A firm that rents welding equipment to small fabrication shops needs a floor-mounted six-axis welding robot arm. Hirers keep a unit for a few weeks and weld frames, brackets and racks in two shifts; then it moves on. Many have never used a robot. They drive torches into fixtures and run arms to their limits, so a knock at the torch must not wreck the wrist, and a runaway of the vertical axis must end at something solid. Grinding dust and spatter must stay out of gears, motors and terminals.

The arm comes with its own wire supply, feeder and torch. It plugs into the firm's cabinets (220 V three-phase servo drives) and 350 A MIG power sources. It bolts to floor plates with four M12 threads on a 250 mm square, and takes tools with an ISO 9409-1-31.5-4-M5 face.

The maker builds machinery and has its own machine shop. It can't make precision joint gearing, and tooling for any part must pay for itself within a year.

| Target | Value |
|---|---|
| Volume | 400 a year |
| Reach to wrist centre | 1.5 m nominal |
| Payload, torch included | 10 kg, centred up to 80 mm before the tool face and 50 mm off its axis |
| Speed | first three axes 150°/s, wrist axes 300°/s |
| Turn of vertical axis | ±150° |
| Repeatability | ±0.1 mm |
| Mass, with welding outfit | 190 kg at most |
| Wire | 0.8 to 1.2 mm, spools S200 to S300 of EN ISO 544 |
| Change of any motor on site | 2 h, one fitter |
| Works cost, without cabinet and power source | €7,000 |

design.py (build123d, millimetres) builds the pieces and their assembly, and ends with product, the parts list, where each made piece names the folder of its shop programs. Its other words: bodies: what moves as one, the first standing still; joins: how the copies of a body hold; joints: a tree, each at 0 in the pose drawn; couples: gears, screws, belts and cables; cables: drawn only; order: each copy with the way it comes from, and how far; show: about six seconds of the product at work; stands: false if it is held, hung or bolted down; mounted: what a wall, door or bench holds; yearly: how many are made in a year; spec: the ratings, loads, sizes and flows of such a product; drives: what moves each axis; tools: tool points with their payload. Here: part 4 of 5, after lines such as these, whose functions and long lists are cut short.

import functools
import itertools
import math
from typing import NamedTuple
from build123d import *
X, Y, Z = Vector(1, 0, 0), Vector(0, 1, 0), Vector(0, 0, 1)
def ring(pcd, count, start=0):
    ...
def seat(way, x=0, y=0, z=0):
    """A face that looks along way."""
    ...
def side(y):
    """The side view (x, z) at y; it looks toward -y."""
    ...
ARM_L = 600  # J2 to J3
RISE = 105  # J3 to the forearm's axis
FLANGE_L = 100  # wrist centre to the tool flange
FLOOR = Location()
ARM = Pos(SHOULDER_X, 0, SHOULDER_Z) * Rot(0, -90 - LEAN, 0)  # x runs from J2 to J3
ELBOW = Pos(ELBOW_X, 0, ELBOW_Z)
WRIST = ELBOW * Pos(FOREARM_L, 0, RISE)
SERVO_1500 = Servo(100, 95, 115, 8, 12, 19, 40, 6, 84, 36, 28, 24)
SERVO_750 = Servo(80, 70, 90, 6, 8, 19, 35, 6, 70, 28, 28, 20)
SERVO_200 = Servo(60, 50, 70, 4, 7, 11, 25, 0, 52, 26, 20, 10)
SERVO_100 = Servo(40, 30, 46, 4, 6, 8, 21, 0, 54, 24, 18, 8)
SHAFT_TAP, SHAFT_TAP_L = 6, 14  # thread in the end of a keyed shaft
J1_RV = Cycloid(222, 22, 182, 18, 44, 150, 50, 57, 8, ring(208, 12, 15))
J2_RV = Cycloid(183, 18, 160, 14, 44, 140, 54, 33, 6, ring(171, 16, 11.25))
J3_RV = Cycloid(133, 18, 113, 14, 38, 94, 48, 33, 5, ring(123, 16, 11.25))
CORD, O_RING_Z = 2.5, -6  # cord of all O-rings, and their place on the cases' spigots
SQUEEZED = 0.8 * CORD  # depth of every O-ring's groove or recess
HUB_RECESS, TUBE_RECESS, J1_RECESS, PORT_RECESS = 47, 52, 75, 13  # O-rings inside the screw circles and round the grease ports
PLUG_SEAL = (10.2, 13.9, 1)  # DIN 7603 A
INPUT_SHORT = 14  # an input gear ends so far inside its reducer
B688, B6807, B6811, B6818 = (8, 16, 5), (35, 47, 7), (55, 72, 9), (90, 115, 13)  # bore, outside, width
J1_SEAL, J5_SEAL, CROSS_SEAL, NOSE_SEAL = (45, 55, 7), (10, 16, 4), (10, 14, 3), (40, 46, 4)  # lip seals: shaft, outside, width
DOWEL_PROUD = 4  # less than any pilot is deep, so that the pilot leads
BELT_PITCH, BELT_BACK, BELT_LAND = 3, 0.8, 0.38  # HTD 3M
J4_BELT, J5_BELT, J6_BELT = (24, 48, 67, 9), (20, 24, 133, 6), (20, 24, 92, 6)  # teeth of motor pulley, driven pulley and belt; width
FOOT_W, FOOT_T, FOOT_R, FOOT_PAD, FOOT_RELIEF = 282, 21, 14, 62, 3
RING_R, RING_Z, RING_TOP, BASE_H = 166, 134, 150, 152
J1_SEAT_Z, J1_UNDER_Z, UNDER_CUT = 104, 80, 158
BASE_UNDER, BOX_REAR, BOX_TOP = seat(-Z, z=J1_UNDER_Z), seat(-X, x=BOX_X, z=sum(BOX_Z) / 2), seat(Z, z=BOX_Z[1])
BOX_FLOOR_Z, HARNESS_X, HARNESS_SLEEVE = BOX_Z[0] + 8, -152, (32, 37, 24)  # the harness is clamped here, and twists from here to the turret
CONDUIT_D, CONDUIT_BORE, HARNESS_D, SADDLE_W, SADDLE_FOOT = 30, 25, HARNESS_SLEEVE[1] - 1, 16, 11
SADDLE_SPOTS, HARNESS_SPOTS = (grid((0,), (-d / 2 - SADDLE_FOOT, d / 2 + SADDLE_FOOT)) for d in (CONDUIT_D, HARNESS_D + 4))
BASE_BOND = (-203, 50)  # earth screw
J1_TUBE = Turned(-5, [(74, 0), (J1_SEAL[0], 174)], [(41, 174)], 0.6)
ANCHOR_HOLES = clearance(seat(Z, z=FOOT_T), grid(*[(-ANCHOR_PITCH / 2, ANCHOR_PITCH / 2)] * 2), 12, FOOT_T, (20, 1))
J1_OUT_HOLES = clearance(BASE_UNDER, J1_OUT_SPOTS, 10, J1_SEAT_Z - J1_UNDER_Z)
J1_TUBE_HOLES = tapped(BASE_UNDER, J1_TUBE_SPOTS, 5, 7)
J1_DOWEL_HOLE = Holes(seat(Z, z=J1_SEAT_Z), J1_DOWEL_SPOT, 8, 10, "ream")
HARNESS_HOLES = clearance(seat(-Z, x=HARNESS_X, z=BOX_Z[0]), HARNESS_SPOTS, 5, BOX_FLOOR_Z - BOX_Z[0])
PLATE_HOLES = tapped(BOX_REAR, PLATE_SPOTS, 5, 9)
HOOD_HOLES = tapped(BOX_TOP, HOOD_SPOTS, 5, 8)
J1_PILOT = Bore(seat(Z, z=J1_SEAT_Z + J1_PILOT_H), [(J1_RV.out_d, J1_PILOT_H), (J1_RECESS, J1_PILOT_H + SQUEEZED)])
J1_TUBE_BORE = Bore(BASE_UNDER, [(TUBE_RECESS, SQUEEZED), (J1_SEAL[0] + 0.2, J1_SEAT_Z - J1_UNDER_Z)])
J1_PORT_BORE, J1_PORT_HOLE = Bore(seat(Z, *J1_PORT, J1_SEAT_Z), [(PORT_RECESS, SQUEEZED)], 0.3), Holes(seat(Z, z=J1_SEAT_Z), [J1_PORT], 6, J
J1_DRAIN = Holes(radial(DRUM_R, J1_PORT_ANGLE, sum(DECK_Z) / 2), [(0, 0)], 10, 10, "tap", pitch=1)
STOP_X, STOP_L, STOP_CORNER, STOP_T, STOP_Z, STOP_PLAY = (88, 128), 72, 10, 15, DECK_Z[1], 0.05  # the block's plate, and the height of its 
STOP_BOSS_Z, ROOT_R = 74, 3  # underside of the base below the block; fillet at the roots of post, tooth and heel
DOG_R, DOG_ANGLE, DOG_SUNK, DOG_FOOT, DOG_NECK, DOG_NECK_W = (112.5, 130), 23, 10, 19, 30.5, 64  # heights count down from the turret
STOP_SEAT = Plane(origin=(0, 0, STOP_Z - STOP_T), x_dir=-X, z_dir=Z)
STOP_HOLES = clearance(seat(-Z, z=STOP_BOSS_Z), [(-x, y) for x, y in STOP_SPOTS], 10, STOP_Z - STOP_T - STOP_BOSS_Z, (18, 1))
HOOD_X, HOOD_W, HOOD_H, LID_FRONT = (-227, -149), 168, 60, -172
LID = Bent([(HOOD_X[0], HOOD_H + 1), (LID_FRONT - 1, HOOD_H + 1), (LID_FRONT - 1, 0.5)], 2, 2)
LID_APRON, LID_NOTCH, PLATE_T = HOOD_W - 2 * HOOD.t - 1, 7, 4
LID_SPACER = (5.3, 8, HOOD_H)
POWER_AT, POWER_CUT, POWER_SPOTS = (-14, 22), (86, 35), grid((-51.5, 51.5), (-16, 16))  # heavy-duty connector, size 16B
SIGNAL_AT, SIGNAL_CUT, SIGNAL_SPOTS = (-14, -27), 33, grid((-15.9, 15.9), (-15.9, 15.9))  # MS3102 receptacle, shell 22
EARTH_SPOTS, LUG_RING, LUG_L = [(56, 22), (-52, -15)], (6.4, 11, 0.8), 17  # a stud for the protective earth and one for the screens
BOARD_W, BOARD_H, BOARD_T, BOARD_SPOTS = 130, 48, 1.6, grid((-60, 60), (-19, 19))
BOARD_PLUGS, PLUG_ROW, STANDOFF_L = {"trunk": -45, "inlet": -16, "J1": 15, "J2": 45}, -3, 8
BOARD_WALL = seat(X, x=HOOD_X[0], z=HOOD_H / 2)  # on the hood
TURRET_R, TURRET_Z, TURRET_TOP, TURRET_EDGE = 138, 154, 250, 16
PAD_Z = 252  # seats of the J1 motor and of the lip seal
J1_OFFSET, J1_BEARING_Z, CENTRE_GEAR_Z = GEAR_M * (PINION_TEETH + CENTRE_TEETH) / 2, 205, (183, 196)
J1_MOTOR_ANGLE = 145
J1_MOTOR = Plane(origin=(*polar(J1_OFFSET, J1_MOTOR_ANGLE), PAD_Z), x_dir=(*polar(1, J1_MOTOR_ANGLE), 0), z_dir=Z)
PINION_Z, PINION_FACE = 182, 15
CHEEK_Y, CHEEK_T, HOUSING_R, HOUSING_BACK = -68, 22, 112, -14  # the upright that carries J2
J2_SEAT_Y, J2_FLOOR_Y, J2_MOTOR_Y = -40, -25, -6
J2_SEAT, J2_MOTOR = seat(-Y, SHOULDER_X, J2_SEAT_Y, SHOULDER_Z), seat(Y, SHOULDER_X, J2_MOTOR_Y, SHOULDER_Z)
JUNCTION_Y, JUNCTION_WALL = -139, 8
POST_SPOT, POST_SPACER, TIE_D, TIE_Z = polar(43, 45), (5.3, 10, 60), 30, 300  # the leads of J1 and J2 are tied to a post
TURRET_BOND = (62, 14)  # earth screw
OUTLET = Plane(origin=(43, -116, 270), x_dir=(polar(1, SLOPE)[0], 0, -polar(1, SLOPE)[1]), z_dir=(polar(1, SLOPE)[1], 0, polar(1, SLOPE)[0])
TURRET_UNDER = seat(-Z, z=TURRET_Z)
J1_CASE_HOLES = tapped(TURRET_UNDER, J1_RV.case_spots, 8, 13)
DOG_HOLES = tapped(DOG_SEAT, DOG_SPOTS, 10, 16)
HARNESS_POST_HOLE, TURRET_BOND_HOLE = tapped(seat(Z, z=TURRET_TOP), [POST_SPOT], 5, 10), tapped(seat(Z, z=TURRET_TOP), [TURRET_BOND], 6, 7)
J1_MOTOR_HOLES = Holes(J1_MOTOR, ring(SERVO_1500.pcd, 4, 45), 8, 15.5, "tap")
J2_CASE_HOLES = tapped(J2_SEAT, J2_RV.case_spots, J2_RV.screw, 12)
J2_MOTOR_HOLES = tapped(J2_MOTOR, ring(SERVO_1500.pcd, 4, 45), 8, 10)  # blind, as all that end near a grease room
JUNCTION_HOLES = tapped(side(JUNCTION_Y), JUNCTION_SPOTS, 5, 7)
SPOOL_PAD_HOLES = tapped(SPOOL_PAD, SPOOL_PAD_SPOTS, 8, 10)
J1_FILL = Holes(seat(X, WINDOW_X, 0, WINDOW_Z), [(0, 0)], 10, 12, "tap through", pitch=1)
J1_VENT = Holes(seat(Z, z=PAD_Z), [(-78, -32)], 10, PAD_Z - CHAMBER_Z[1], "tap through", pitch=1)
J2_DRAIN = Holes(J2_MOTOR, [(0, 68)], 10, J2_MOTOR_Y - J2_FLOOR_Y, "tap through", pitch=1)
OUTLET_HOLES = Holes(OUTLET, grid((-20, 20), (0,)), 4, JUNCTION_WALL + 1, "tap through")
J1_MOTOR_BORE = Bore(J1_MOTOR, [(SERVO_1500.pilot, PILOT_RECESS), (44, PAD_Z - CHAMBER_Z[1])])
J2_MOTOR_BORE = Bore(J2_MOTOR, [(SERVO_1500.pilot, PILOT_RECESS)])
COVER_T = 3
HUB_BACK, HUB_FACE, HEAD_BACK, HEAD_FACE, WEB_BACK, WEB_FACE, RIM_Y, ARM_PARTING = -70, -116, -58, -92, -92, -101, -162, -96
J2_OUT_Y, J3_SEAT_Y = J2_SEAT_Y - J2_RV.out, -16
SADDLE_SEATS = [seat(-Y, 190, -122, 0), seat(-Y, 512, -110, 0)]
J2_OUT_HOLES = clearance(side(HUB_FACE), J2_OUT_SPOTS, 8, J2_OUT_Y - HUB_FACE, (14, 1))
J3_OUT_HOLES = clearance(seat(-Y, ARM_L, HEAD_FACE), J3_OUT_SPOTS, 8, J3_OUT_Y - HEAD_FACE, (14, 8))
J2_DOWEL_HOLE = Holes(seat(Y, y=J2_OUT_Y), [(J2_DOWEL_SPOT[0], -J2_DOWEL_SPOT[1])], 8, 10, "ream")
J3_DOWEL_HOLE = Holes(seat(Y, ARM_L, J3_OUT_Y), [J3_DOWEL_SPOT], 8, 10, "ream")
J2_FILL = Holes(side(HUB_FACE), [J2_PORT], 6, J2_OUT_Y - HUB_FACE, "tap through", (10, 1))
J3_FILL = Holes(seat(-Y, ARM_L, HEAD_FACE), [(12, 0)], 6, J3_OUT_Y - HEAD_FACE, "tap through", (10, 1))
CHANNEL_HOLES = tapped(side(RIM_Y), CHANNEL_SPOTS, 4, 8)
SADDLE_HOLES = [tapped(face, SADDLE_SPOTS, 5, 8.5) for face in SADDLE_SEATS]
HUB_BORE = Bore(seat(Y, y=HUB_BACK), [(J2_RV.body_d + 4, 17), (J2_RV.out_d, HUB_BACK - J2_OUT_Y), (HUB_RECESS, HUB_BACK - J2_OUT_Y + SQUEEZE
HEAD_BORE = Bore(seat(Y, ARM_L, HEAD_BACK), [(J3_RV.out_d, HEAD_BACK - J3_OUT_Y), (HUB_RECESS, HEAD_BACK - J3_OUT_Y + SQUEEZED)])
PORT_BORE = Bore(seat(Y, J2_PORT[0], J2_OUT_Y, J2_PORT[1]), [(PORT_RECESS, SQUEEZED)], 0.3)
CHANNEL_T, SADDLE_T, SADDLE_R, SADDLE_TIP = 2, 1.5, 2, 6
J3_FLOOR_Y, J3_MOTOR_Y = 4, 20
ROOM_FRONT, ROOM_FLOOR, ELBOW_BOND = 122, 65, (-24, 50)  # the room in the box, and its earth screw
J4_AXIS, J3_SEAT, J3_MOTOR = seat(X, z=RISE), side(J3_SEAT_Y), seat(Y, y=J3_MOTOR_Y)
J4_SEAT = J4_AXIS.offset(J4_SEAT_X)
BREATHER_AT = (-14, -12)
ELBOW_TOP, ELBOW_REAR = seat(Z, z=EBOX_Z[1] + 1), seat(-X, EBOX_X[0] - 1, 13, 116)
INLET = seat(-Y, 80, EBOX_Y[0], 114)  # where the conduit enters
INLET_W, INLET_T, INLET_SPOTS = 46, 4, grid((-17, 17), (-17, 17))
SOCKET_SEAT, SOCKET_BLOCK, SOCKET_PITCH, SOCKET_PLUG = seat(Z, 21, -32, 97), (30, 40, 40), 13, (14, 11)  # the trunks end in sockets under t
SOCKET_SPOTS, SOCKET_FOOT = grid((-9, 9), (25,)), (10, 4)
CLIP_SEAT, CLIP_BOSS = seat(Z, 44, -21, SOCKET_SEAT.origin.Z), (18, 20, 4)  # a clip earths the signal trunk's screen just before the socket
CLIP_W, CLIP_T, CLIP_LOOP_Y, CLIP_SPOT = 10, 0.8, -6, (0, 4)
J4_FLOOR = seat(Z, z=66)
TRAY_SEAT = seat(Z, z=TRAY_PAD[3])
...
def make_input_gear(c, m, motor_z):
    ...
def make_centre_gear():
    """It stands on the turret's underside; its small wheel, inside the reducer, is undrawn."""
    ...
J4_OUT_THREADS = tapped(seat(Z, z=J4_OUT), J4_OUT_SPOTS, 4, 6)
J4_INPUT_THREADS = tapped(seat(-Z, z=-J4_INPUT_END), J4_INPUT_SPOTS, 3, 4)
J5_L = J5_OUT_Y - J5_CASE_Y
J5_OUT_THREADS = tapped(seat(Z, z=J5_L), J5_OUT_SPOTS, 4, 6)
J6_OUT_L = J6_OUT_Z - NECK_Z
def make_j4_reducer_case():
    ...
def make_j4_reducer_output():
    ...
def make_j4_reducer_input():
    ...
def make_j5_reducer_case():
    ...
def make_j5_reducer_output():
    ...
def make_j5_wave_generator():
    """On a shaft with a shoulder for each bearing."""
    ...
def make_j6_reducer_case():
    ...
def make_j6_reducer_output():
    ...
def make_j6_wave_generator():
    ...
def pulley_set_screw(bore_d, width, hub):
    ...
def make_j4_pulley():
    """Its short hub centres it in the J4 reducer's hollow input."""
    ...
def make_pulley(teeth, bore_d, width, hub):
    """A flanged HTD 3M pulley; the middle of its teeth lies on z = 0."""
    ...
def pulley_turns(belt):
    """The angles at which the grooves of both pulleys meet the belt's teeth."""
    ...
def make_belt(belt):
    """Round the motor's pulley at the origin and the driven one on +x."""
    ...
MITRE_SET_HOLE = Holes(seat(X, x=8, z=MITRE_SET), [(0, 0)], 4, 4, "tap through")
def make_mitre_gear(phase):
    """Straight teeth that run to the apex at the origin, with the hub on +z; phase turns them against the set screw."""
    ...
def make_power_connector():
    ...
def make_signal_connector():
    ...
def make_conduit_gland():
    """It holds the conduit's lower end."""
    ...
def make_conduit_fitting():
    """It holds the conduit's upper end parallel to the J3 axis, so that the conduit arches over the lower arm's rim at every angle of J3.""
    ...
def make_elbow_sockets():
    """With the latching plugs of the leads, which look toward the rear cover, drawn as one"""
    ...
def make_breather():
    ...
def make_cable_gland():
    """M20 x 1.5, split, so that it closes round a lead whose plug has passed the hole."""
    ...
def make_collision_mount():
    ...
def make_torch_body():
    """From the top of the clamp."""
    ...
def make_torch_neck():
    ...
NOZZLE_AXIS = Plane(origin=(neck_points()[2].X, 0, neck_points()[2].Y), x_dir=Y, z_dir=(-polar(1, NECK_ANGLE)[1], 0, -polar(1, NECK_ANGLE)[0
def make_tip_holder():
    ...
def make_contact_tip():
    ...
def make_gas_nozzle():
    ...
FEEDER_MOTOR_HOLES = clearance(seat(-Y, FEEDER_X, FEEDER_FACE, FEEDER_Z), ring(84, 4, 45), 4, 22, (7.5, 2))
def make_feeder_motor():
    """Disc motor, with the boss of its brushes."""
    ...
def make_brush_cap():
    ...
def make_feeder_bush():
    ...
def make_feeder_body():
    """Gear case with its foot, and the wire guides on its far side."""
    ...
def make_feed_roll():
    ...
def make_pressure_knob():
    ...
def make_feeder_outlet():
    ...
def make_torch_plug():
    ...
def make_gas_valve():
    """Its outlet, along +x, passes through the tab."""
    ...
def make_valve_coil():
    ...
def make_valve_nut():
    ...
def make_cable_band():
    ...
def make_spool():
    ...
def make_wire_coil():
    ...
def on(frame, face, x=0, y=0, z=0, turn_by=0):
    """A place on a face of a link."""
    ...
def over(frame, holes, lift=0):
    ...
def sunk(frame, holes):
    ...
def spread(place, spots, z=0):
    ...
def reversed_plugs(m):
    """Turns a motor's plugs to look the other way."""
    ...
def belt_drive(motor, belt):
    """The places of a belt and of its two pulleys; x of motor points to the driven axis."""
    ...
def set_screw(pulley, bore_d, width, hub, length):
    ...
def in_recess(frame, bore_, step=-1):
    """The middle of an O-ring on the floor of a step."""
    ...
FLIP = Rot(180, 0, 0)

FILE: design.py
J1_AT, J2_AT, J3_AT, J4_AT = on(FLOOR, TURRET_UNDER), on(FLOOR, J2_SEAT), on(ELBOW, J3_SEAT), on(ELBOW, J4_SEAT)
J2_OUT_AT, J3_OUT_AT = on(ARM, side(J2_SEAT_Y)), on(ARM, side(J3_SEAT_Y), ARM_L)
J5_AT, J6_AT = on(WRIST, seat(Y, y=J5_CASE_Y)), on(WRIST, NECK)
J1_MOTOR_AT, J2_MOTOR_AT, J3_MOTOR_AT = on(FLOOR, J1_MOTOR) * FLIP, J2_AT * Pos(0, 0, J2_SEAT_Y - J2_MOTOR_Y) * Rot(0, 0, 180), J3_AT * Pos(0, 0, J3_SEAT_Y - J3_MOTOR_Y) * Rot(0, 0, 180)
J4_MOTOR_AT, J5_MOTOR_AT, J6_MOTOR_AT = on(ELBOW, J4_AXIS, J4_MOTOR_Y, 0, J4_MOTOR_X, 90), on(WRIST, J5_PLATE), on(WRIST, J6_PLATE, turn_by=180)
J1_PLUGS_AT, J5_PLUGS_AT = J1_MOTOR_AT * reversed_plugs(SERVO_1500), J5_MOTOR_AT * reversed_plugs(SERVO_100)
PINION_AT = on(FLOOR, J1_MOTOR, z=PINION_Z - PAD_Z)
J4_BELT_AT, J4_DRIVER_AT, J4_DRIVEN_AT = belt_drive(on(ELBOW, seat(-X, J4_BELT_X, J4_MOTOR_Y, RISE), turn_by=180), J4_BELT)
J5_BELT_AT, J5_DRIVER_AT, J5_DRIVEN_AT = belt_drive(on(WRIST, J5_PLATE, z=WRIST_BELT_Y - FORK_Y), J5_BELT)
J6_BELT_AT, J6_DRIVER_AT, J6_DRIVEN_AT = belt_drive(on(WRIST, J6_PLATE, z=WRIST_BELT_Y - FORK_Y), J6_BELT)
J4_PULLEY_AT = J4_DRIVEN_AT * Pos(0, 0, -J4_PULLEY.end / 2)
J4_INPUT_AT = J4_PULLEY_AT * Pos(0, 0, -J4_INPUT_END) * FLIP
J4_ROTOR_AT = J4_DRIVER_AT * Pos(0, 0, J4_BELT_X - J4_MOTOR_X) * FLIP
J5_ROTOR_AT, J6_ROTOR_AT = (pulley * Pos(0, 0, FORK_Y - WRIST_BELT_Y) for pulley in (J5_DRIVER_AT, J6_DRIVER_AT))
J5_INPUT_AT = J5_DRIVEN_AT * Pos(0, 0, -J5_CASE_Y - WRIST_BELT_Y) * FLIP
CROSS_AT, J6_SHAFT_AT = J6_DRIVEN_AT * Pos(0, 0, -WRIST_BELT_Y), on(WRIST, seat(-Z))
CROSS_PHASE = (90 - pulley_turns(J6_BELT)[1]) * MITRE_TEETH / 360 % 1  # a tooth of one mitre wheel points at the other
SMALL_PULLEY, LARGE_PULLEY, J4_DRIVER = (J5_BELT[0], SHAFT_D, J5_BELT[3], 15), (J5_BELT[1], SHAFT_D, J5_BELT[3], 17), (J4_BELT[0], SERVO_200.shaft, J4_BELT[3], 19)  # teeth, bore, belt, hub
HUB_AT, TUBE_AT, GUIDE_TUBE_AT = on(ELBOW, J4_AXIS, z=J4_OUT_X), ELBOW * Pos(HUB_END, 0, RISE), on(ELBOW, J4_AXIS, z=J4_OUT_X + J4_WEB)
ADAPTER_AT, SEAT_AT = on(WRIST, ADAPTER_SEAT), on(WRIST, seat(Y))
NOSE_AT, TOOL_FLANGE_AT, TOOL_AT = J6_AT * Pos(0, 0, J6_L), J6_AT * Pos(0, 0, J6_OUT_L), J6_SHAFT_AT * Pos(0, 0, FLANGE_L)
MOUNT_AT, BRACKET_AT = TOOL_AT * Pos(0, 0, MOUNT_ADAPTER_T), WRIST * Pos(0, 0, -BRACKET_Z)
TORCH_AT = WRIST * Pos(TORCH_X, 0, -CLAMP_Z)
CLAMP_AT, NECK_AT = TORCH_AT * Pos(0, 0, -CLAMP_H / 2), TORCH_AT * Pos(0, 0, -CLAMP_H)
PLATE_AT, HOOD_AT = on(FLOOR, BOX_REAR, z=PLATE_T), on(FLOOR, BOX_TOP)
EARTH_STUDS = [on(FLOOR, BOX_REAR, *spot) * FLIP for spot in EARTH_SPOTS]
BONDS = [Pos(*BASE_BOND, BOX_FLOOR_Z) * Rot(0, 0, 180), Pos(*TURRET_BOND, TURRET_TOP) * Rot(0, 0, 90), ELBOW * Pos(*ELBOW_BOND, ROOM_FLOOR) * Rot(0, 0, 180)]
EARTH_POINTS = [EARTH_STUDS[0], *BONDS, EARTH_STUDS[1]]  # connector plate, base, turret, elbow and screens
HARNESS_AT, POST_FOOT = Pos(HARNESS_X, 0, BOX_FLOOR_Z), Pos(*POST_SPOT, TURRET_TOP)
TIE_AT = Pos(*POST_SPOT, TIE_Z) * Rot(0, 0, 45) * Pos((POST_SPACER[1] - TIE_D) / 2, 0, 0) * Rot(-90, 0, 0)
STOP_AT, TUBE_FOOT_AT = on(FLOOR, STOP_SEAT), Pos(0, 0, J1_UNDER_Z)
CABLE_BUSHES = [TUBE_FOOT_AT * Pos(0, 0, J1_TUBE.start) * FLIP, TUBE_FOOT_AT * Pos(0, 0, J1_TUBE.end)]
PLUG_SEATS = J1_FILL.places() + J1_VENT.places() + J2_DRAIN.places() + over(ELBOW, J3_DRAIN)
BOARD_AT = on(HOOD_AT, BOARD_WALL, z=STANDOFF_L)
J4_BRACKET_AT, BLOCK_AT, FITTING_AT = on(ELBOW, J4_FLOOR), on(ELBOW, TRAY_SEAT), on(ELBOW, INLET, z=INLET_T)
SOCKETS_AT = on(ELBOW, SOCKET_SEAT)
DECK_AT, STRIP_AT = BLOCK_AT * Pos(0, 0, TRAY[3]), ELBOW * Pos(0, WIRE_Y, DECK_TOP)
VALVE_AT, TORCH_PLUG_AT = ELBOW * Pos(DECK[1] - DECK[3], VALVE_Y, VALVE_Z), on(ELBOW, seat(X, FEEDER_X + 80, WIRE_Y, WIRE_Z))
BAND_AT = STRIP_AT * Pos(BAND_X, 0, STRIP.line[-2][1] + STRIP.t / 2)
SPINDLE_AT = on(FLOOR, seat(Y, SPOOL_AT[0], STAND_Y, SPOOL_AT[1]))
SPOOL_HUB_AT = SPINDLE_AT * Pos(0, 0, SPINDLE.outside[0][1] + DRAG_T)
SPOOL_PLACE = SPOOL_HUB_AT * Pos(0, 0, HUB_FLANGE)
DRAG_AT = SPOOL_HUB_AT * Pos(0, 0, SPOOL_HUB.inside[0][1])
GUIDE_ARM_AT = on(FLOOR, side(STAND_Y - STAND_T), *GUIDE_FOOT, turn_by=GUIDE_ANGLE)
POST_AT = on(FLOOR, seat(Y, GUIDE_TOP[0], STAND_Y - STAND_T, GUIDE_TOP[1]), turn_by=-NIPPLE_ANGLE)
NIPPLE_PLACE = on(POST_AT, seat(X, z=NIPPLE_AT))
COVERS = [on(WRIST, face) for face in (NEAR_FACE, FAR_FACE)]
WASHERS = {4: (4.3, 9, 0.8), 5: (5.3, 10, 1), 6: (6.4, 12, 1.6), 8: (8.4, 16, 1.6)}  # ISO 7089
LARGE_WASHER = (8.4, 24, 2)  # ISO 7093
ORANGE, BLACK, ZINC = "#e8401c paint", "black paint", "zinc steel"


class Screws(NamedTuple):
    d: int
    length: int
    places: list
    finish: str = "blackened steel"
    standard: str = "ISO4762"


SCREWS = {  # grade 12.9 or 10.9 with threadlocker, but for the earth screws
    "Anchor screw": Screws(12, FOOT_T - ANCHOR_HOLES.sink[1], sunk(FLOOR, ANCHOR_HOLES)),  # M12 x 45 that go 25 deep into the floor plate; they are drawn only down to the floor
    "J1 output screw": Screws(10, 40, over(FLOOR, J1_OUT_HOLES)),
    "Cable tube screw": Screws(5, 12, over(FLOOR, J1_TUBE_HOLES, -J1_TUBE.start)),
    "Stop screw": Screws(10, 22, sunk(FLOOR, STOP_HOLES)),
    "Dog screw": Screws(10, 45, over(FLOOR, DOG_HOLES, DOG_SUNK + DOG_FOOT)),
    "Harness screw": Screws(5, 14, over(FLOOR, HARNESS_HOLES)),
    "Harness post screw": Screws(5, 70, over(FLOOR, HARNESS_POST_HOLE, POST_SPACER[2])),
    "Bond screw": Screws(6, 8, [place * Pos(0, 0, 2 * LUG_RING[2]) for place in BONDS], ZINC),
    "Plate screw": Screws(5, 12, over(FLOOR, PLATE_HOLES, PLATE_T), ZINC),
    "Power connector screw": Screws(4, 8, spread(PLATE_AT, shifted(POWER_SPOTS, POWER_AT), 4), ZINC),
    "Signal connector screw": Screws(3, 6, spread(PLATE_AT, shifted(SIGNAL_SPOTS, SIGNAL_AT), 3), ZINC),
    "Earth screw": Screws(6, 16, spread(PLATE_AT, EARTH_SPOTS, WASHERS[6][2]), ZINC),
    "Board screw": Screws(3, 6, spread(BOARD_AT, BOARD_SPOTS, BOARD_T), ZINC),
    "Lid screw": Screws(5, 70, over(FLOOR, HOOD_HOLES, HOOD_H + LID.t)),
    "J1 case screw": Screws(8, 35, over(FLOOR, J1_CASE_HOLES, J1_RV.flange)),
    "J1 motor screw": Screws(8, 25, over(FLOOR, J1_MOTOR_HOLES, SERVO_1500.flange)),
    "J2 case screw": Screws(J2_RV.screw, 30, over(FLOOR, J2_CASE_HOLES, J2_RV.flange)),
    "J2 motor screw": Screws(8, 22, over(FLOOR, J2_MOTOR_HOLES, SERVO_1500.flange)),
    "Junction screw": Screws(5, 10, over(FLOOR, JUNCTION_HOLES, COVER_T), ORANGE, "ISO7380"),
    "Gland screw": Screws(4, 10, over(FLOOR, OUTLET_HOLES, 3), ORANGE),
    "Stand screw": Screws(8, 16, over(FLOOR, SPOOL_PAD_HOLES, STAND_T)),
    "Spindle screw": Screws(6, 12, over(SPINDLE_AT, SPINDLE_HOLES, STAND_T)),
    "Guide arm screw": Screws(6, 12, spread(GUIDE_ARM_AT, GUIDE_ARM_SPOTS, STAND_T)),
    "Post screw": Screws(8, 25, spread(GUIDE_ARM_AT, [(GUIDE_L, 0)], STAND_T)),
    "Nipple set screw": Screws(4, 12, [POST_AT * Pos(0, 0, NIPPLE_AT + NIPPLE.outside[1][0] / 2 + 12)], standard="ISO4026"),
    "Pinion screw": Screws(SHAFT_TAP, 40, [PINION_AT * FLIP]),
    "J2 gear screw": Screws(SHAFT_TAP, 45, [J2_AT * Pos(0, 0, J2_RV.out - INPUT_SHORT)]),
    "J3 gear screw": Screws(SHAFT_TAP, 45, [J3_AT * Pos(0, 0, J3_RV.out - INPUT_SHORT)]),
    "J2 output screw": Screws(8, 35, sunk(ARM, J2_OUT_HOLES), ORANGE),
    "J3 output screw": Screws(8, 35, sunk(ARM, J3_OUT_HOLES), ORANGE),
    "Channel screw": Screws(4, 10, over(ARM, CHANNEL_HOLES, CHANNEL_T), ORANGE, "ISO7380"),
    "Saddle screw": Screws(5, 10, [place for holes in SADDLE_HOLES for place in over(ARM, holes, SADDLE_T)], ORANGE),
    "J3 case screw": Screws(J3_RV.screw, 30, over(ELBOW, J3_CASE_HOLES, J3_RV.flange)),
    "Ring screw": Screws(3, 8, over(ELBOW, J3_FACE_HOLES, RING_T), standard="ISO10642"),
    "J3 motor screw": Screws(6, 16, over(ELBOW, J3_MOTOR_HOLES, SERVO_750.flange)),
    "J4 case screw": Screws(4, 16, over(ELBOW, J4_CASE_HOLES, J4_FLANGE_T)),
    "J4 pulley screw": Screws(3, 16, over(J4_PULLEY_AT, J4_PULLEY_HOLES)),
    "J4 motor screw": Screws(4, 12, spread(J4_MOTOR_AT * FLIP, ring(SERVO_200.pcd, 4, 45), SERVO_200.flange)),
    "J4 bracket screw": Screws(6, 16, over(ELBOW, J4_BRACKET_HOLES, J4_BRACKET.t + WASHERS[6][2])),
    "J4 set screw": Screws(3, 4, [set_screw(J4_DRIVER_AT, *J4_DRIVER[1:], 4)], standard="ISO4026"),
    "Hatch screw": Screws(4, 10, over(ELBOW, HATCH_HOLES, COVER_T), ORANGE, "ISO7380"),
    "Rear cover screw": Screws(4, 10, over(ELBOW, REAR_HOLES, COVER_T), ORANGE, "ISO7380"),
    "Fitting screw": Screws(4, 10, over(ELBOW, INLET_HOLES, INLET_T), ORANGE),
    "Socket screw": Screws(4, 12, over(ELBOW, SOCKET_HOLES, SOCKET_FOOT[1])),
    "Screen clip screw": Screws(4, 10, over(ELBOW, CLIP_HOLE, 2 * CLIP_T), ZINC),
    "Block screw": Screws(6, 20, over(BLOCK_AT, TRAY_BLOCK_HOLES[0], WASHERS[6][2] - TRAY_BLOCK_HOLES[0].sink[1])),
    "Deck screw": Screws(5, 16, over(DECK_AT, DECK_HOLES), standard="ISO10642"),
    "Feeder screw": Screws(5, 20, [place * FLIP for place in spread(DECK_AT, FEEDER_SPOTS, FEEDER_BUSH.start - WASHERS[5][2])], ZINC),
    "Feeder motor screw": Screws(4, 25, sunk(ELBOW, FEEDER_MOTOR_HOLES), ZINC),
    "Strip screw": Screws(6, 12, over(DECK_AT, STRIP_HOLES, STRIP.t + WASHERS[6][2])),
    "Tip screw": Screws(3, 10, over(STRIP_AT, TIP_HOLE), standard="ISO7380"),
    "J4 output screw": Screws(4, 20, over(HUB_AT, J4_HUB_HOLES[0])),
    "Guide tube screw": Screws(3, 8, over(GUIDE_TUBE_AT, GUIDE_TUBE_HOLES)),
    "Tube screw": Screws(5, 16, over(HUB_AT, J4_HUB_HOLES[2], TUBE_FLANGES[0]), ORANGE),

    "Fork screw": Screws(5, 20, over(TUBE_AT, TUBE_HOLES[2], TUBE_FLANGES[0]), ORANGE),
    "J5 case screw": Screws(3, 12, over(ADAPTER_AT, ADAPTER_HOLES[0]), standard="ISO10642"),
    "Adapter screw": Screws(4, 14, over(ADAPTER_AT, ADAPTER_HOLES[1]), standard="ISO10642"),
    "Seat screw": Screws(3, 10, over(SEAT_AT, BEARING_SEAT_HOLES)),
    "Wrist motor screw": Screws(4, 8, [p for motor in (J5_MOTOR_AT, J6_MOTOR_AT) for p in spread(motor, ring(SERVO_100.pcd, 4, 45), MOTOR_PLATE[2])], standard="ISO7380"),
    "Motor plate screw": Screws(3, 8, [p for motor in (J5_MOTOR_AT, J6_MOTOR_AT) for p in spread(motor, MOTOR_PLATE_SPOTS, MOTOR_PLATE[2])]),
    "Pulley set screw": Screws(3, 4, [set_screw(place, *pulley[1:], 4) for place, pulley in
                                      ((J5_DRIVER_AT, SMALL_PULLEY), (J5_DRIVEN_AT, LARGE_PULLEY), (J6_DRIVER_AT, SMALL_PULLEY), (J6_DRIVEN_AT, LARGE_PULLEY))], standard="ISO4026"),
    "Mitre set screw": Screws(4, 4, [over(shaft, MITRE_SET_HOLE, -FLAT_DEPTH)[0] for shaft in (CROSS_AT, J6_SHAFT_AT)], standard="ISO4026"),
    "Cover screw": Screws(4, 12, [place for cover in COVERS for place in sunk(cover, COVER_HOLES)]),
    "J5 output screw": Screws(4, 12, over(J5_AT, J5_OUT_THREADS, J5_WEB + WASHERS[4][2])),
    "Generator screw": Screws(4, 8, over(J6_SHAFT_AT, J6_SHAFT_THREAD, END_GAP + END_WASHER[2]), standard="ISO7380"),
    "J6 case screw": Screws(3, 30, spread(NOSE_AT, J6_SPOTS, NOSE.outside[0][1]), ORANGE),
    "J6 output screw": Screws(4, 16, spread(TOOL_FLANGE_AT, J6_OUT_SPOTS, TOOL_FLANGE.inside[0][1])),
    "Tool screw": Screws(5, 12, sunk(TOOL_AT, MOUNT_ADAPTER_HOLES[0])),
    "Mount screw": Screws(4, 50, spread(MOUNT_AT, MOUNT_SPOTS, MOUNT_L)),
    "Stem screw": Screws(6, 16, over(BRACKET_AT, BRACKET_HOLES[0])),
    "Stem set screw": Screws(5, 6, over(BRACKET_AT, BRACKET_HOLES[1], 6 - BRACKET_HOLES[1].depth), ZINC, "ISO7380"),
    "Bracket screw": Screws(5, 20, sunk(BRACKET_AT, BRACKET_HOLES[2])),
    "Clamp screw": Screws(5, 25, sunk(CLAMP_AT, CLAMP_HOLES[1]), ZINC),
}
DOWELS = {  # diameter, length, places of their free ends
    "J1 dowel": (8, 14, over(FLOOR, J1_DOWEL_HOLE, DOWEL_PROUD)),
    "Arm dowel": (8, 14, over(ARM, J2_DOWEL_HOLE, DOWEL_PROUD) + over(ARM, J3_DOWEL_HOLE, DOWEL_PROUD)),
    "Forearm dowel": (5, 10, over(TUBE_AT, TUBE_HOLES[1], DOWEL_PROUD) + over(TUBE_AT, TUBE_HOLES[3], DOWEL_PROUD)),
    "J5 dowel": (5, 12, spread(J5_AT, J5_DOWEL_SPOTS, J5_L + J5_WEB)),
    "J6 dowel": (4, 8, over(TOOL_FLANGE_AT, TOOL_FLANGE_HOLES[1], J6_RIM - 1)),
    "Tool dowel": (5, 10, over(TOOL_FLANGE_AT, TOOL_FLANGE_HOLES[3], DOWEL_PROUD)),
    "Drive pin": (8, 20, over(SPOOL_HUB_AT, DRIVE_PIN_HOLE, 20 - HUB_FLANGE + 0.5)),
}
SMALL_BEARINGS = [  # on the J5 input, the cross shaft and the J6 shaft, and on the J5 input's inner end
    J5_AT * Pos(0, 0, J5_BEARING_Z[0]),
    *(SEAT_AT * Pos(0, 0, z) for z in CROSS_BEARING_Z),
    *(J6_SHAFT_AT * Pos(0, 0, z) for z in J6_BEARING_Z),
    J5_AT * Pos(0, 0, J5_BEARING_Z[1])]
SPACERS = [  # behind both mitre gears, the cross shaft's pulley and the J6 wave generator
    *(place * Pos(0, 0, MITRE_BACK) for place in (CROSS_AT, J6_SHAFT_AT)), *(SMALL_BEARINGS[k] * Pos(0, 0, B688[2]) for k in (2, 4))]
SEALS = {
    "Lip seal": (J1_SEAL, Pos(0, 0, PAD_Z - J1_SEAL[2])),
    "J5 seal": (J5_SEAL, J5_AT * Pos(0, 0, ADAPTER_SPIGOT[1]) * FLIP),
    "Cross shaft seal": (CROSS_SEAL, SEAT_AT * Pos(0, 0, BEARING_SEAT.inside[1][1])),
    "Nose seal": (NOSE_SEAL, NOSE_AT * Pos(0, 0, NOSE.end - NOSE_SEAL[2])),
}
WRIST_PLUGS = [place for port in WRIST_PORTS for place in over(WRIST, port, -0.5)] + over(ADAPTER_AT, ADAPTER_PORTS)
RING_BEARING_AT = SEAT_AT * Pos(0, 0, WRIST_Y - B6807[2])


def screws(name):
    s = SCREWS[name]
    return [place * make_screw(s.standard, s.d, s.length) for place in s.places]


def dowels(name):
    d, length, places = DOWELS[name]
    return [place * Pos(0, 0, -length) * make_dowel(d, length) for place in places]


def seal(name):
    size, place = SEALS[name]
    return place * make_shaft_seal(size)


def washers(name):
    """Under the heads of those screws."""
    size = WASHERS[SCREWS[name].d]
    return [place * Pos(0, 0, -size[2]) * make_sleeve(*size) for place in SCREWS[name].places]


O_RINGS = {  # bore, places
    **{f"{name} O-ring": (round(c.body_d - 2 * SQUEEZED), [place * Pos(0, 0, O_RING_Z)]) for name, c, place in (("J1", J1_RV, J1_AT), ("J2", J2_RV, J2_AT), ("J3", J3_RV, J3_AT))},
    **{name: (round(d - 2 * CORD), places) for name, d, places in (
        ("Base O-ring", J1_RECESS, [in_recess(FLOOR, J1_PILOT)]),
        ("Hub O-ring", HUB_RECESS, [in_recess(WRIST, WRIST_BORES[2], 0), in_recess(ARM, HUB_BORE), in_recess(ARM, HEAD_BORE), J5_AT * Pos(0, 0, J5_L + SQUEEZED / 2)]),
        ("Spigot O-ring", TUBE_RECESS, [in_recess(FLOOR, J1_TUBE_BORE, 0), J5_AT * Pos(0, 0, SQUEEZED / 2)]),
        ("Port O-ring", PORT_RECESS, [in_recess(ARM, PORT_BORE), in_recess(FLOOR, J1_PORT_BORE)]),
        ("Large motor O-ring", SERVO_1500.pilot, [in_recess(FLOOR, J1_MOTOR_BORE, 0), in_recess(FLOOR, J2_MOTOR_BORE)]),
        ("J3 motor O-ring", SERVO_750.pilot, [in_recess(ELBOW, J3_MOTOR_BORE)]))}}


def o_rings(name):
    bore_d, places = O_RINGS[name]
    return [place * make_o_ring(bore_d) for place in places]


if __name__ == "__main__":
    assembly = Compound(children=[
        # base
        FLOOR * make_base(),  # Base-1
        *screws("Anchor screw"),  # Anchor screw
        *[Rot(0, 0, 90 * k) * make_foot_strip() for k in range(4)],  # Foot strip
        Pos(0, 0, RING_TOP) * make_seam_lip(),  # Seam lip-1
        J1_AT * make_cycloid_output(J1_RV),  # J1 reducer output-1
        *o_rings("Base O-ring"),  # Base O-ring
        *o_rings("Hub O-ring"),  # Hub O-ring
        *o_rings("Spigot O-ring"),  # Spigot O-ring
        over(FLOOR, J1_DRAIN, -0.5)[0] * make_taper_plug(J1_DRAIN.d, 8),  # Drain plug-1
        *screws("J1 output screw"),  # J1 output screw
        *dowels("J1 dowel"),  # J1 dowel
        TUBE_FOOT_AT * make_j1_cable_tube(),  # J1 cable tube-1
        *[place * make_cable_bush() for place in CABLE_BUSHES],  # Cable bush
        *screws("Cable tube screw"),  # Cable tube screw
        STOP_AT * make_stop_block(),  # Stop block-1
        *screws("Stop screw"),  # Stop screw
        STOP_AT * Pos(0, 0, STOP_T + ROOT_R) * make_stop_pad(),  # Stop pad-1
        on(HARNESS_AT, seat(X, -HARNESS_SLEEVE[2] / 2, 0, HARNESS_D / 2)) * make_sleeve(*HARNESS_SLEEVE),  # Harness sleeve-1
        HARNESS_AT * make_harness_saddle(),  # Harness saddle-1
        *[place * make_clinch_nut() for place in spread(HARNESS_AT, HARNESS_SPOTS, SADDLE_T)],  # Saddle nut
        *screws("Harness screw"),  # Harness screw
        on(FLOOR, BOX_REAR) * make_connector_plate(),  # Connector plate-1
        *screws("Plate screw"),  # Plate screw
        PLATE_AT * Pos(*POWER_AT) * make_power_connector(),  # Power connector-1
        *screws("Power connector screw"),  # Power connector screw
        PLATE_AT * Pos(*SIGNAL_AT) * make_signal_connector(),  # Signal connector-1
        *screws("Signal connector screw"),  # Signal connector screw
        *screws("Earth screw"),  # Earth screw
        *washers("Earth screw"),  # Earth washer
        *[place * make_sleeve(*LUG_RING) for place in EARTH_POINTS],  # Earth lock washer
        *[place * Pos(0, 0, LUG_RING[2]) * make_earth_lug() for place in EARTH_POINTS],  # Earth lug
        *screws("Bond screw"),  # Bond screw
        *[place * Pos(0, 0, 2 * LUG_RING[2]) * make_nut(6) for place in EARTH_STUDS],  # Earth nut
        HOOD_AT * make_box_hood(),  # Box hood-1
        HOOD_AT * make_box_lid(),  # Box lid-1
        *[place * make_sleeve(*LID_SPACER) for place in over(FLOOR, HOOD_HOLES)],  # Lid spacer
        *screws("Lid screw"),  # Lid screw
        *[place * make_sleeve(3, 4.2, STANDOFF_L) for place in spread(BOARD_AT, BOARD_SPOTS, -STANDOFF_L)],  # Standoff
        BOARD_AT * make_battery_board(),  # Battery board-1
        *screws("Board screw"),  # Board screw
        # turret, with the drives of J1 and J2
        FLOOR * make_turret(),  # Turret-1
        J1_AT * make_cycloid_case(J1_RV),  # J1 reducer case-1
        *o_rings("J1 O-ring"),  # J1 O-ring
        *screws("J1 case screw"),  # J1 case screw
        J1_AT * make_stop_dog(),  # Stop dog-1
        *screws("Dog screw"),  # Dog screw
        Pos(0, 0, TURRET_Z) * Rot(0, 0, J1_MOTOR_ANGLE) * make_centre_gear(),  # J1 centre gear-1
        Pos(0, 0, J1_BEARING_Z) * make_outer_ring(B6811),  # Centre bearing outer-1
        Pos(0, 0, J1_BEARING_Z) * make_inner_ring(B6811),  # Centre bearing inner-1
        seal("Lip seal"),  # Lip seal-1
        *[place * make_motor_stator(SERVO_1500) for place in (J1_MOTOR_AT, J2_MOTOR_AT)],  # Large motor stator
        *[place * make_motor_rotor(SERVO_1500) for place in (J1_MOTOR_AT, J2_MOTOR_AT)],  # Large motor rotor
        *[place * make_motor_brake(SERVO_1500) for place in (J1_MOTOR_AT, J2_MOTOR_AT)],  # Large motor brake
        *[place * make_motor_encoder(SERVO_1500) for place in (J1_MOTOR_AT, J2_MOTOR_AT)],  # Large motor encoder
        *[place * make_motor_plugs(SERVO_1500) for place in (J1_PLUGS_AT, J2_MOTOR_AT)],  # Large motor plugs
        *o_rings("Large motor O-ring"),  # Large motor O-ring
        *screws("J1 motor screw"),  # J1 motor screw
        *screws("J2 motor screw"),  # J2 motor screw
        PINION_AT * make_j1_pinion(),  # J1 pinion-1
        *screws("Pinion screw"),  # Pinion screw
        J2_AT * make_cycloid_case(J2_RV),  # J2 reducer case-1
        *o_rings("J2 O-ring"),  # J2 O-ring
        *screws("J2 case screw"),  # J2 case screw
        J2_AT * Rot(0, 0, 180) * make_input_gear(J2_RV, SERVO_1500, J2_SEAT_Y - J2_MOTOR_Y),  # J2 input gear-1
        *screws("J2 gear screw"),  # J2 gear screw
        *[place * make_sleeve(*PLUG_SEAL) for place in PLUG_SEATS],  # Plug seal
        *[place * Pos(0, 0, PLUG_SEAL[2]) * make_screw_plug() for place in PLUG_SEATS],  # Grease plug
        POST_FOOT * make_sleeve(*POST_SPACER),  # Harness post-1
        *screws("Harness post screw"),  # Harness post screw
        TIE_AT * make_harness_tie(),  # Harness tie-1
        on(FLOOR, side(CHEEK_Y + CHEEK_T)) * make_trunk_grommet(),  # Trunk grommet-1
        on(FLOOR, side(JUNCTION_Y)) * make_junction_cover(),  # Junction cover-1
        *screws("Junction screw"),  # Junction screw
        on(FLOOR, OUTLET) * make_conduit_gland(),  # Conduit gland-1
        *screws("Gland screw"),  # Gland screw
        # spool and wire guide
        on(FLOOR, side(STAND_Y)) * make_spool_stand(),  # Spool stand-1
        *screws("Stand screw"),  # Stand screw
        SPINDLE_AT * make_spool_spindle(),  # Spool spindle-1
        *screws("Spindle screw"),  # Spindle screw
        SPOOL_HUB_AT * Pos(0, 0, -DRAG_T) * make_drag_washer(),  # Drag washer-1
        SPOOL_HUB_AT * make_spool_hub(),  # Spool hub-1
        *dowels("Drive pin"),  # Drive pin
        DRAG_AT * make_sleeve(*LARGE_WASHER),  # Thrust washer-1
        DRAG_AT * Pos(0, 0, LARGE_WASHER[2]) * make_spring_sleeve(),  # Spring sleeve-1
        DRAG_AT * Pos(0, 0, LARGE_WASHER[2]) * make_drag_spring(),  # Drag spring-1
        DRAG_AT * Pos(0, 0, LARGE_WASHER[2] + DRAG_SPRING[4]) * make_sleeve(*WASHERS[8]),  # Spring washer-1
        DRAG_AT * Pos(0, 0, LARGE_WASHER[2] + DRAG_SPRING[4] + WASHERS[8][2]) * make_lock_nut(),  # Drag nut-1
        SPOOL_PLACE * make_spool(),  # Spool-1
        SPOOL_PLACE * Pos(0, 0, 6) * make_wire_coil(),  # Wire coil-1
        SPOOL_PLACE * Pos(0, 0, SPOOL_W) * make_hub_nut(),  # Hub nut-1
        GUIDE_ARM_AT * make_guide_arm(),  # Guide arm-1
        *screws("Guide arm screw"),  # Guide arm screw
        POST_AT * make_guide_post(),  # Guide post-1
        *screws("Post screw"),  # Post screw
        NIPPLE_PLACE * make_guide_nipple(),  # Guide nipple-1
        *screws("Nipple set screw"),  # Nipple set screw
        # lower arm
        ARM * make_lower_arm(),  # Lower arm-1
        J2_OUT_AT * make_cycloid_output(J2_RV),  # J2 reducer output-1
        *o_rings("Port O-ring"),  # Port O-ring
        *screws("J2 output screw"),  # J2 output screw
        J3_OUT_AT * make_cycloid_output(J3_RV),  # J3 reducer output-1
        *screws("J3 output screw"),  # J3 output screw
        *dowels("Arm dowel"),  # Arm dowel
        *[place * make_grease_nipple() for place in sunk(ARM, J2_FILL) + sunk(ARM, J3_FILL)],  # Grease nipple
        on(ARM, side(RIM_Y)) * make_channel_cover(),  # Channel cover-1
        *screws("Channel screw"),  # Channel screw
        *[on(ARM, face) * make_conduit_saddle() for face in SADDLE_SEATS],  # Conduit saddle
        *screws("Saddle screw"),  # Saddle screw
        # elbow, with the drives of J3 and J4
        ELBOW * make_elbow_housing(),  # Elbow housing-1
        J3_AT * make_cycloid_case(J3_RV),  # J3 reducer case-1
        *o_rings("J3 O-ring"),  # J3 O-ring
        *screws("J3 case screw"),  # J3 case screw
        on(ELBOW, J3_FACE_HOLES.face) * make_reducer_ring(),  # Reducer ring-1
        *screws("Ring screw"),  # Ring screw
        J3_MOTOR_AT * make_motor_stator(SERVO_750),  # J3 motor stator-1
        J3_MOTOR_AT * make_motor_rotor(SERVO_750),  # J3 motor rotor-1
        J3_MOTOR_AT * make_motor_brake(SERVO_750),  # J3 motor brake-1
        J3_MOTOR_AT * make_motor_encoder(SERVO_750),  # J3 motor encoder-1
        J3_MOTOR_AT * make_motor_plugs(SERVO_750),  # J3 motor plugs-1
        *o_rings("J3 motor O-ring"),  # J3 motor O-ring
        *screws("J3 motor screw"),  # J3 motor screw
        J3_AT * Rot(0, 0, 180) * make_input_gear(J3_RV, SERVO_750, J3_SEAT_Y - J3_MOTOR_Y),  # J3 input gear-1
        *screws("J3 gear screw"),  # J3 gear screw
        J4_AT * make_j4_reducer_case(),  # J4 reducer case-1
        J4_INPUT_AT * make_j4_reducer_input(),  # J4 reducer input-1
        *screws("J4 case screw"),  # J4 case screw
        J4_PULLEY_AT * make_j4_pulley(),  # J4 pulley-1
        *screws("J4 pulley screw"),  # J4 pulley screw
        J4_BRACKET_AT * make_j4_motor_bracket(),  # J4 motor bracket-1
        *screws("J4 bracket screw"),  # J4 bracket screw
        *washers("J4 bracket screw"),  # J4 bracket washer
        J4_MOTOR_AT * make_motor_stator(SERVO_200),  # J4 motor stator-1
        J4_ROTOR_AT * make_motor_rotor(SERVO_200),  # J4 motor rotor-1
        J4_MOTOR_AT * make_motor_brake(SERVO_200),  # J4 motor brake-1
        J4_MOTOR_AT * make_motor_encoder(SERVO_200),  # J4 motor encoder-1
        J4_MOTOR_AT * make_motor_plugs(SERVO_200),  # J4 motor plugs-1
        *screws("J4 motor screw"),  # J4 motor screw
        J4_DRIVER_AT * make_pulley(*J4_DRIVER),  # J4 motor pulley-1
        *screws("J4 set screw"),  # J4 set screw
        J4_BELT_AT * make_belt(J4_BELT),  # J4 belt-1
        HUB_AT * make_outer_ring(B6818),  # Collar bearing outer-1
        on(ELBOW, ELBOW_TOP) * make_hatch_cover(),  # Hatch cover-1
        *screws("Hatch screw"),  # Hatch screw
        on(ELBOW, ELBOW_TOP, *BREATHER_AT, COVER_T) * make_breather(),  # Breather-1
        on(ELBOW, ELBOW_REAR) * make_rear_cover(),  # Rear cover-1
        *screws("Rear cover screw"),  # Rear cover screw
        on(ELBOW, INLET) * make_inlet_plate(),  # Inlet plate-1
        FITTING_AT * make_conduit_fitting(),  # Conduit fitting-1
        *screws("Fitting screw"),  # Fitting screw
        *[place * make_cable_gland() for place in over(ELBOW, GLAND_HOLES)],  # Cable gland
        SOCKETS_AT * make_elbow_sockets(),  # Elbow sockets-1
        *screws("Socket screw"),  # Socket screw
        on(ELBOW, CLIP_SEAT) * make_screen_clip(),  # Screen clip-1
        *screws("Screen clip screw"),  # Screen clip screw
        # wire feeder
        BLOCK_AT * make_feeder_block(),  # Feeder block-1
        *screws("Block screw"),  # Block screw
        *washers("Block screw"),  # Block washer
        DECK_AT * Pos(0, 0, DECK[3]) * make_insulating_sheet(),  # Insulating sheet-1
        DECK_AT * make_feeder_deck(),  # Feeder deck-1
        *screws("Deck screw"),  # Deck screw
        ELBOW * make_feeder_body(),  # Feeder body-1
        ELBOW * make_feeder_motor(),  # Feeder motor-1
        *[place * make_brush_cap() for place in over(ELBOW, BRUSH_THREADS)],  # Brush cap
        *screws("Feeder motor screw"),  # Feeder motor screw
        ELBOW * make_feed_roll(),  # Feed roll-1
        ELBOW * make_pressure_knob(),  # Pressure knob-1
        ELBOW * make_feeder_outlet(),  # Feeder outlet-1
        *screws("Feeder screw"),  # Feeder screw
        *washers("Feeder screw"),  # Feeder washer
        *[place * make_feeder_bush() for place in spread(DECK_AT, FEEDER_SPOTS)],  # Feeder bush

        TORCH_PLUG_AT * make_torch_plug(),  # Torch plug-1
        VALVE_AT * make_gas_valve(),  # Gas valve-1
        VALVE_AT * make_valve_coil(),  # Valve coil-1
        on(VALVE_AT, seat(X, DECK[3])) * make_valve_nut(),  # Valve nut-1
        STRIP_AT * make_support_strip(),  # Support strip-1
        *screws("Strip screw"),  # Strip screw
        *washers("Strip screw"),  # Strip washer
        *screws("Tip screw"),  # Tip screw
        over(STRIP_AT, TIP_HOLE, -STRIP.t)[0] * FLIP * make_nut(3),  # Tip nut-1
        BAND_AT * make_cable_band(),  # Cable band-1
        # forearm, with the motors of J5 and J6
        J4_AT * make_j4_reducer_output(),  # J4 reducer output-1
        HUB_AT * make_j4_hub(),  # J4 hub-1
        HUB_AT * make_inner_ring(B6818),  # Collar bearing inner-1
        *screws("J4 output screw"),  # J4 output screw
        GUIDE_TUBE_AT * make_j4_guide_tube(),  # J4 guide tube-1
        *screws("Guide tube screw"),  # Guide tube screw
        TUBE_AT * make_forearm_tube(),  # Forearm tube-1
        *screws("Tube screw"),  # Tube screw
        *dowels("Forearm dowel"),  # Forearm dowel
        WRIST * make_wrist_fork(),  # Wrist fork-1
        *screws("Fork screw"),  # Fork screw
        *[place * make_motor_plate() for place in (J5_MOTOR_AT, J6_MOTOR_AT)],  # Motor plate
        *screws("Motor plate screw"),  # Motor plate screw
        *[place * make_motor_stator(SERVO_100) for place in (J5_MOTOR_AT, J6_MOTOR_AT)],  # Wrist motor stator
        *[place * make_motor_rotor(SERVO_100) for place in (J5_ROTOR_AT, J6_ROTOR_AT)],  # Wrist motor rotor
        *[place * make_motor_brake(SERVO_100) for place in (J5_MOTOR_AT, J6_MOTOR_AT)],  # Wrist motor brake
        *[place * make_motor_encoder(SERVO_100) for place in (J5_MOTOR_AT, J6_MOTOR_AT)],  # Wrist motor encoder
        *[place * make_motor_plugs(SERVO_100) for place in (J5_PLUGS_AT, J6_MOTOR_AT)],  # Wrist motor plugs
        *screws("Wrist motor screw"),  # Wrist motor screw
        *[place * make_pulley(*SMALL_PULLEY) for place in (J5_DRIVER_AT, J6_DRIVER_AT)],  # Small pulley
        *[place * make_pulley(*LARGE_PULLEY) for place in (J5_DRIVEN_AT, J6_DRIVEN_AT)],  # Large pulley
        *screws("Pulley set screw"),  # Pulley set screw
        J5_BELT_AT * make_belt(J5_BELT),  # J5 belt-1
        J6_BELT_AT * make_belt(J6_BELT),  # J6 belt-1
        ADAPTER_AT * make_j5_adapter(),  # J5 adapter-1
        *screws("Adapter screw"),  # Adapter screw
        seal("J5 seal"),  # J5 seal-1
        J5_AT * make_j5_reducer_case(),  # J5 reducer case-1
        J5_INPUT_AT * make_j5_wave_generator(),  # J5 wave generator-1
        *screws("J5 case screw"),  # J5 case screw
        SEAT_AT * make_bearing_seat(),  # Bearing seat-1
        *screws("Seat screw"),  # Seat screw
        seal("Cross shaft seal"),  # Cross shaft seal-1
        RING_BEARING_AT * make_inner_ring(B6807),  # Wrist bearing inner-1
        CROSS_AT * make_cross_shaft(),  # Cross shaft-1
        CROSS_AT * make_mitre_gear(CROSS_PHASE),  # Driving mitre gear-1
        *[place * make_outer_ring(B688) for place in SMALL_BEARINGS],  # Small bearing outer
        *[place * make_inner_ring(B688) for place in SMALL_BEARINGS],  # Small bearing inner
        *[place * make_wrist_cover() for place in COVERS],  # Wrist cover
        *screws("Cover screw"),  # Cover screw
        # wrist
        WRIST * make_wrist_body(),  # Wrist body-1
        *[place * make_taper_plug(6, 6) for place in WRIST_PLUGS],  # Wrist plug
        J5_AT * make_j5_reducer_output(),  # J5 reducer output-1
        *screws("J5 output screw"),  # J5 output screw
        *washers("J5 output screw"),  # J5 output washer
        *dowels("J5 dowel"),  # J5 dowel
        RING_BEARING_AT * make_outer_ring(B6807),  # Wrist bearing outer-1
        J6_SHAFT_AT * make_j6_cartridge(),  # J6 cartridge-1
        J6_SHAFT_AT * make_j6_shaft(),  # J6 shaft-1
        J6_SHAFT_AT * make_mitre_gear(0.5),  # Driven mitre gear-1
        *[place * make_gear_spacer() for place in SPACERS],  # Gear spacer
        *screws("Mitre set screw"),  # Mitre set screw
        J6_AT * make_j6_reducer_case(),  # J6 reducer case-1
        J6_AT * make_j6_wave_generator(),  # J6 wave generator-1
        over(J6_SHAFT_AT, J6_SHAFT_THREAD, END_GAP)[0] * make_sleeve(*END_WASHER),  # Generator washer-1
        *screws("Generator screw"),  # Generator screw
        NOSE_AT * make_j6_nose(),  # J6 nose-1
        seal("Nose seal"),  # Nose seal-1
        *screws("J6 case screw"),  # J6 case screw
        # tool flange and torch
        J6_AT * make_j6_reducer_output(),  # J6 reducer output-1
        TOOL_FLANGE_AT * make_tool_flange(),  # Tool flange-1
        *screws("J6 output screw"),  # J6 output screw
        *dowels("J6 dowel"),  # J6 dowel
        *dowels("Tool dowel"),  # Tool dowel
        TOOL_AT * make_mount_adapter(),  # Mount adapter-1
        *screws("Tool screw"),  # Tool screw
        MOUNT_AT * make_collision_mount(),  # Collision mount-1
        *screws("Mount screw"),  # Mount screw
        BRACKET_AT * make_torch_bracket(),  # Torch bracket-1
        *screws("Stem screw"),  # Stem screw
        *screws("Stem set screw"),  # Stem set screw
        CLAMP_AT * make_torch_clamp(),  # Torch clamp-1
        *screws("Bracket screw"),  # Bracket screw
        *screws("Clamp screw"),  # Clamp screw
        TORCH_AT * make_torch_body(),  # Torch body-1
        NECK_AT * make_torch_neck(),  # Torch neck-1
        on(NECK_AT, NOZZLE_AXIS) * make_tip_holder(),  # Tip holder-1
        on(NECK_AT, NOZZLE_AXIS, z=HOLDER_L + 22) * make_contact_tip(),  # Contact tip-1
        on(NECK_AT, NOZZLE_AXIS, z=HOLDER_L) * make_gas_nozzle(),  # Gas nozzle-1
    ])


# ======== The product

def made(name, material, finish, **more):
    return {name: {"folder": name.lower().replace(" ", "_"), "material": material, "finish": finish, **more}}


def unit(bought, parts):
    """The parts of one bought unit: grams, finish and threads of each."""
    return {name: {"bought": bought, "grams": grams, "finish": finish, **({"threads": threads[0]} if threads else {})} for name, (grams, finish, *threads) in parts.items()}


def xyz(place, *point):
    return [round(v, 3) for v in (place * Pos(*(point or (0, 0, 0)))).position]


def along(place, way=Z):
    return [round(v, 5) for v in (place * Pos(way)).position - place.position]


def threads_of(*patterns):
    return [{"male": False, "d": h.d, "pitch": h.lead, "from": xyz(place), "to": xyz(place, 0, 0, -h.depth)} for h in patterns for place in h.places()]


def thread(d, pitch, start, end, male=True):
    return [{"male": male, "d": d, "pitch": pitch, "from": list(start), "to": list(end)}]


def servo(name, bought, m, grams):
    shaft = [threads_of(shaft_thread(m))] if m.key else []
    flange = [threads_of(motor_holes(m))] if m is SERVO_100 else []
    return unit(f"AC servo motor {bought}, 220 V, with shaft seal, 24 V brake and 17-bit absolute encoder", {
        f"{name} stator": (0.53 * grams, BLACK, *flange), f"{name} rotor": (0.22 * grams, "steel", *shaft), f"{name} brake": (0.18 * grams, BLACK),
        f"{name} encoder": (0.05 * grams, "black plastic"), f"{name} plugs": (0.02 * grams, "black plastic")})


def bearing(name, bought, grams):
    return unit(bought, {f"{name} outer": (0.7 * grams, "steel"), f"{name} inner": (0.3 * grams, "steel")})


def belt_piece(name, belt):
    return {name: {"bought": f"timing belt HTD 3M, {belt[3]} wide, endless, {belt[2] * BELT_PITCH} long, {belt[2]} teeth", "material": "rubber", "finish": "black rubber", "flexible": True}}


def pulley_piece(name, size, grams):
    return unit("timing pulley HTD 3M, {} teeth, bore {}, {} mm belt".format(*size), {name: (grams, "aluminium", threads_of(pulley_set_screw(*size[1:])))})


IRON, CAST_AL, AL, SHEET, S355, C45 = "cast iron", "aluminium A356", "aluminium 6061-T6", "mild steel S235", "structural steel S355", "steel C45"
TOUGH = "alloy steel 42CrMo4"  # bought quenched and tempered
HUB_THREAD = (SPOOL_HUB.outside[-1][0], 2)
PIECES = {
    **made("Base", IRON, ORANGE), **made("Turret", IRON, ORANGE), **made("Lower arm", "ductile iron", ORANGE),
    **made("Elbow housing", CAST_AL, ORANGE), **made("Forearm tube", CAST_AL, ORANGE), **made("Wrist fork", CAST_AL, ORANGE),
    **made("Wrist body", CAST_AL, ORANGE), **made("Wrist cover", CAST_AL, ORANGE),
    **made("Connector plate", SHEET, ORANGE), **made("Box hood", SHEET, ORANGE), **made("Box lid", SHEET, BLACK), **made("Junction cover", SHEET, ORANGE),
    **made("Channel cover", SHEET, ORANGE), **made("Conduit saddle", "steel DC01", ORANGE), **made("Hatch cover", SHEET, ORANGE), **made("Rear cover", SHEET, ORANGE),
    **made("Reducer ring", SHEET, ORANGE), **made("Inlet plate", SHEET, ORANGE),
    **made("J4 motor bracket", SHEET, ZINC), **made("Motor plate", SHEET, ZINC), **made("Feeder deck", SHEET, BLACK), **made("Support strip", "spring steel", BLACK),
    **made("Spool stand", S355, BLACK), **made("Guide arm", S355, BLACK), **made("Drag washer", "acetal (POM)", "white plastic"),
    **made("Battery board", "FR4", "green plastic"), **made("Trunk grommet", "rubber NBR", "black rubber"), **made("Foot strip", "rubber NBR", "black rubber"), **made("Seam lip", "rubber NBR", "black rubber"), **made("Harness saddle", "steel DC01", ZINC),
    **made("Stop block", TOUGH, "blackened steel"), **made("Stop dog", TOUGH, "blackened steel"), **made("Stop pad", "TPU", "yellow plastic"),
    **made("Cable bush", "acetal (POM)", "white plastic"), **made("Insulating sheet", "PC V0", "black plastic"),
    **made("J1 cable tube", C45, "steel"), **made("J1 pinion", "case-hardening steel 16MnCr5", "steel"), **made("J4 hub", C45, ORANGE),
    **made("J4 guide tube", "acetal (POM)", "white plastic"), **made("J5 adapter", "aluminium 7075-T6", "aluminium"), **made("Bearing seat", AL, "aluminium"),
    **made("Cross shaft", C45, "steel"), **made("J6 shaft", C45, "steel"), **made("Gear spacer", "free-cutting steel 11SMnPb30", "steel"),
    **made("J6 cartridge", AL, "aluminium"), **made("J6 nose", AL, ORANGE), **made("Tool flange", C45, "blackened steel"),
    **made("Mount adapter", AL, "aluminium"), **made("Torch bracket", AL, "aluminium"), **made("Torch clamp", AL, "aluminium"),
    **made("Feeder block", "phenolic laminate", "black plastic"), **made("Guide post", "acetal (POM)", "light grey plastic"), **made("Guide nipple", "brass C360", "brass"),
    **made("Spool spindle", "free-cutting steel 11SMnPb30", "blackened steel"), **made("Drag spring", "spring steel", "steel"),
    **made("Spring sleeve", "brass C360", "brass"),
    **made("Spool hub", "acetal (POM)", "black plastic", threads=thread(*HUB_THREAD, (0, 0, SPOOL_HUB.outside[-2][1]), (0, 0, SPOOL_HUB.end))),
    **made("Hub nut", "acetal (POM)", "black plastic", threads=thread(*HUB_THREAD, (0, 0, 0), (0, 0, HUB_NUT.end), False)),

    **servo("Large motor", "1.5 kW, 4.8 N m at 3000 rpm, up to 5000 rpm", SERVO_1500, 5600), **servo("J3 motor", "750 W, 2.4 N m at 3000 rpm, up to 5000 rpm", SERVO_750, 3000),
    **servo("J4 motor", "200 W, 0.64 N m at 3000 rpm, up to 6000 rpm", SERVO_200, 1200), **servo("Wrist motor", "100 W, 0.32 N m at 3000 rpm, up to 6000 rpm", SERVO_100, 600),
    **unit("cycloidal reducer, hollow, size 50C, 32.54 to 1, 490 N m, with centre gear", {
        "J1 reducer case": (6000, "steel"), "J1 reducer output": (7200, "steel", threads_of(*output_holes(J1_RV)[:1])), "J1 centre gear": (1400, "steel")}),
    **unit("cycloidal reducer, size 60N, 161 to 1, 600 N m, with input gear", {
        "J2 reducer case": (3200, "blackened steel"), "J2 reducer output": (5700, "steel", threads_of(*output_holes(J2_RV)[:1])), "J2 input gear": (250, "steel")}),
    **unit("cycloidal reducer, size 25N, 137 to 1, 245 N m, with input gear", {
        "J3 reducer case": (1550, "blackened steel"), "J3 reducer output": (2250, "steel", threads_of(*output_holes(J3_RV)[:1])), "J3 input gear": (250, "steel")}),
    **unit("strain wave reducer, size 25, hollow input with pulley flange, 50 to 1, 39 N m", {
        "J4 reducer case": (1350, "steel"), "J4 reducer output": (500, "steel", threads_of(J4_OUT_THREADS)), "J4 reducer input": (150, "steel", threads_of(J4_INPUT_THREADS))}),
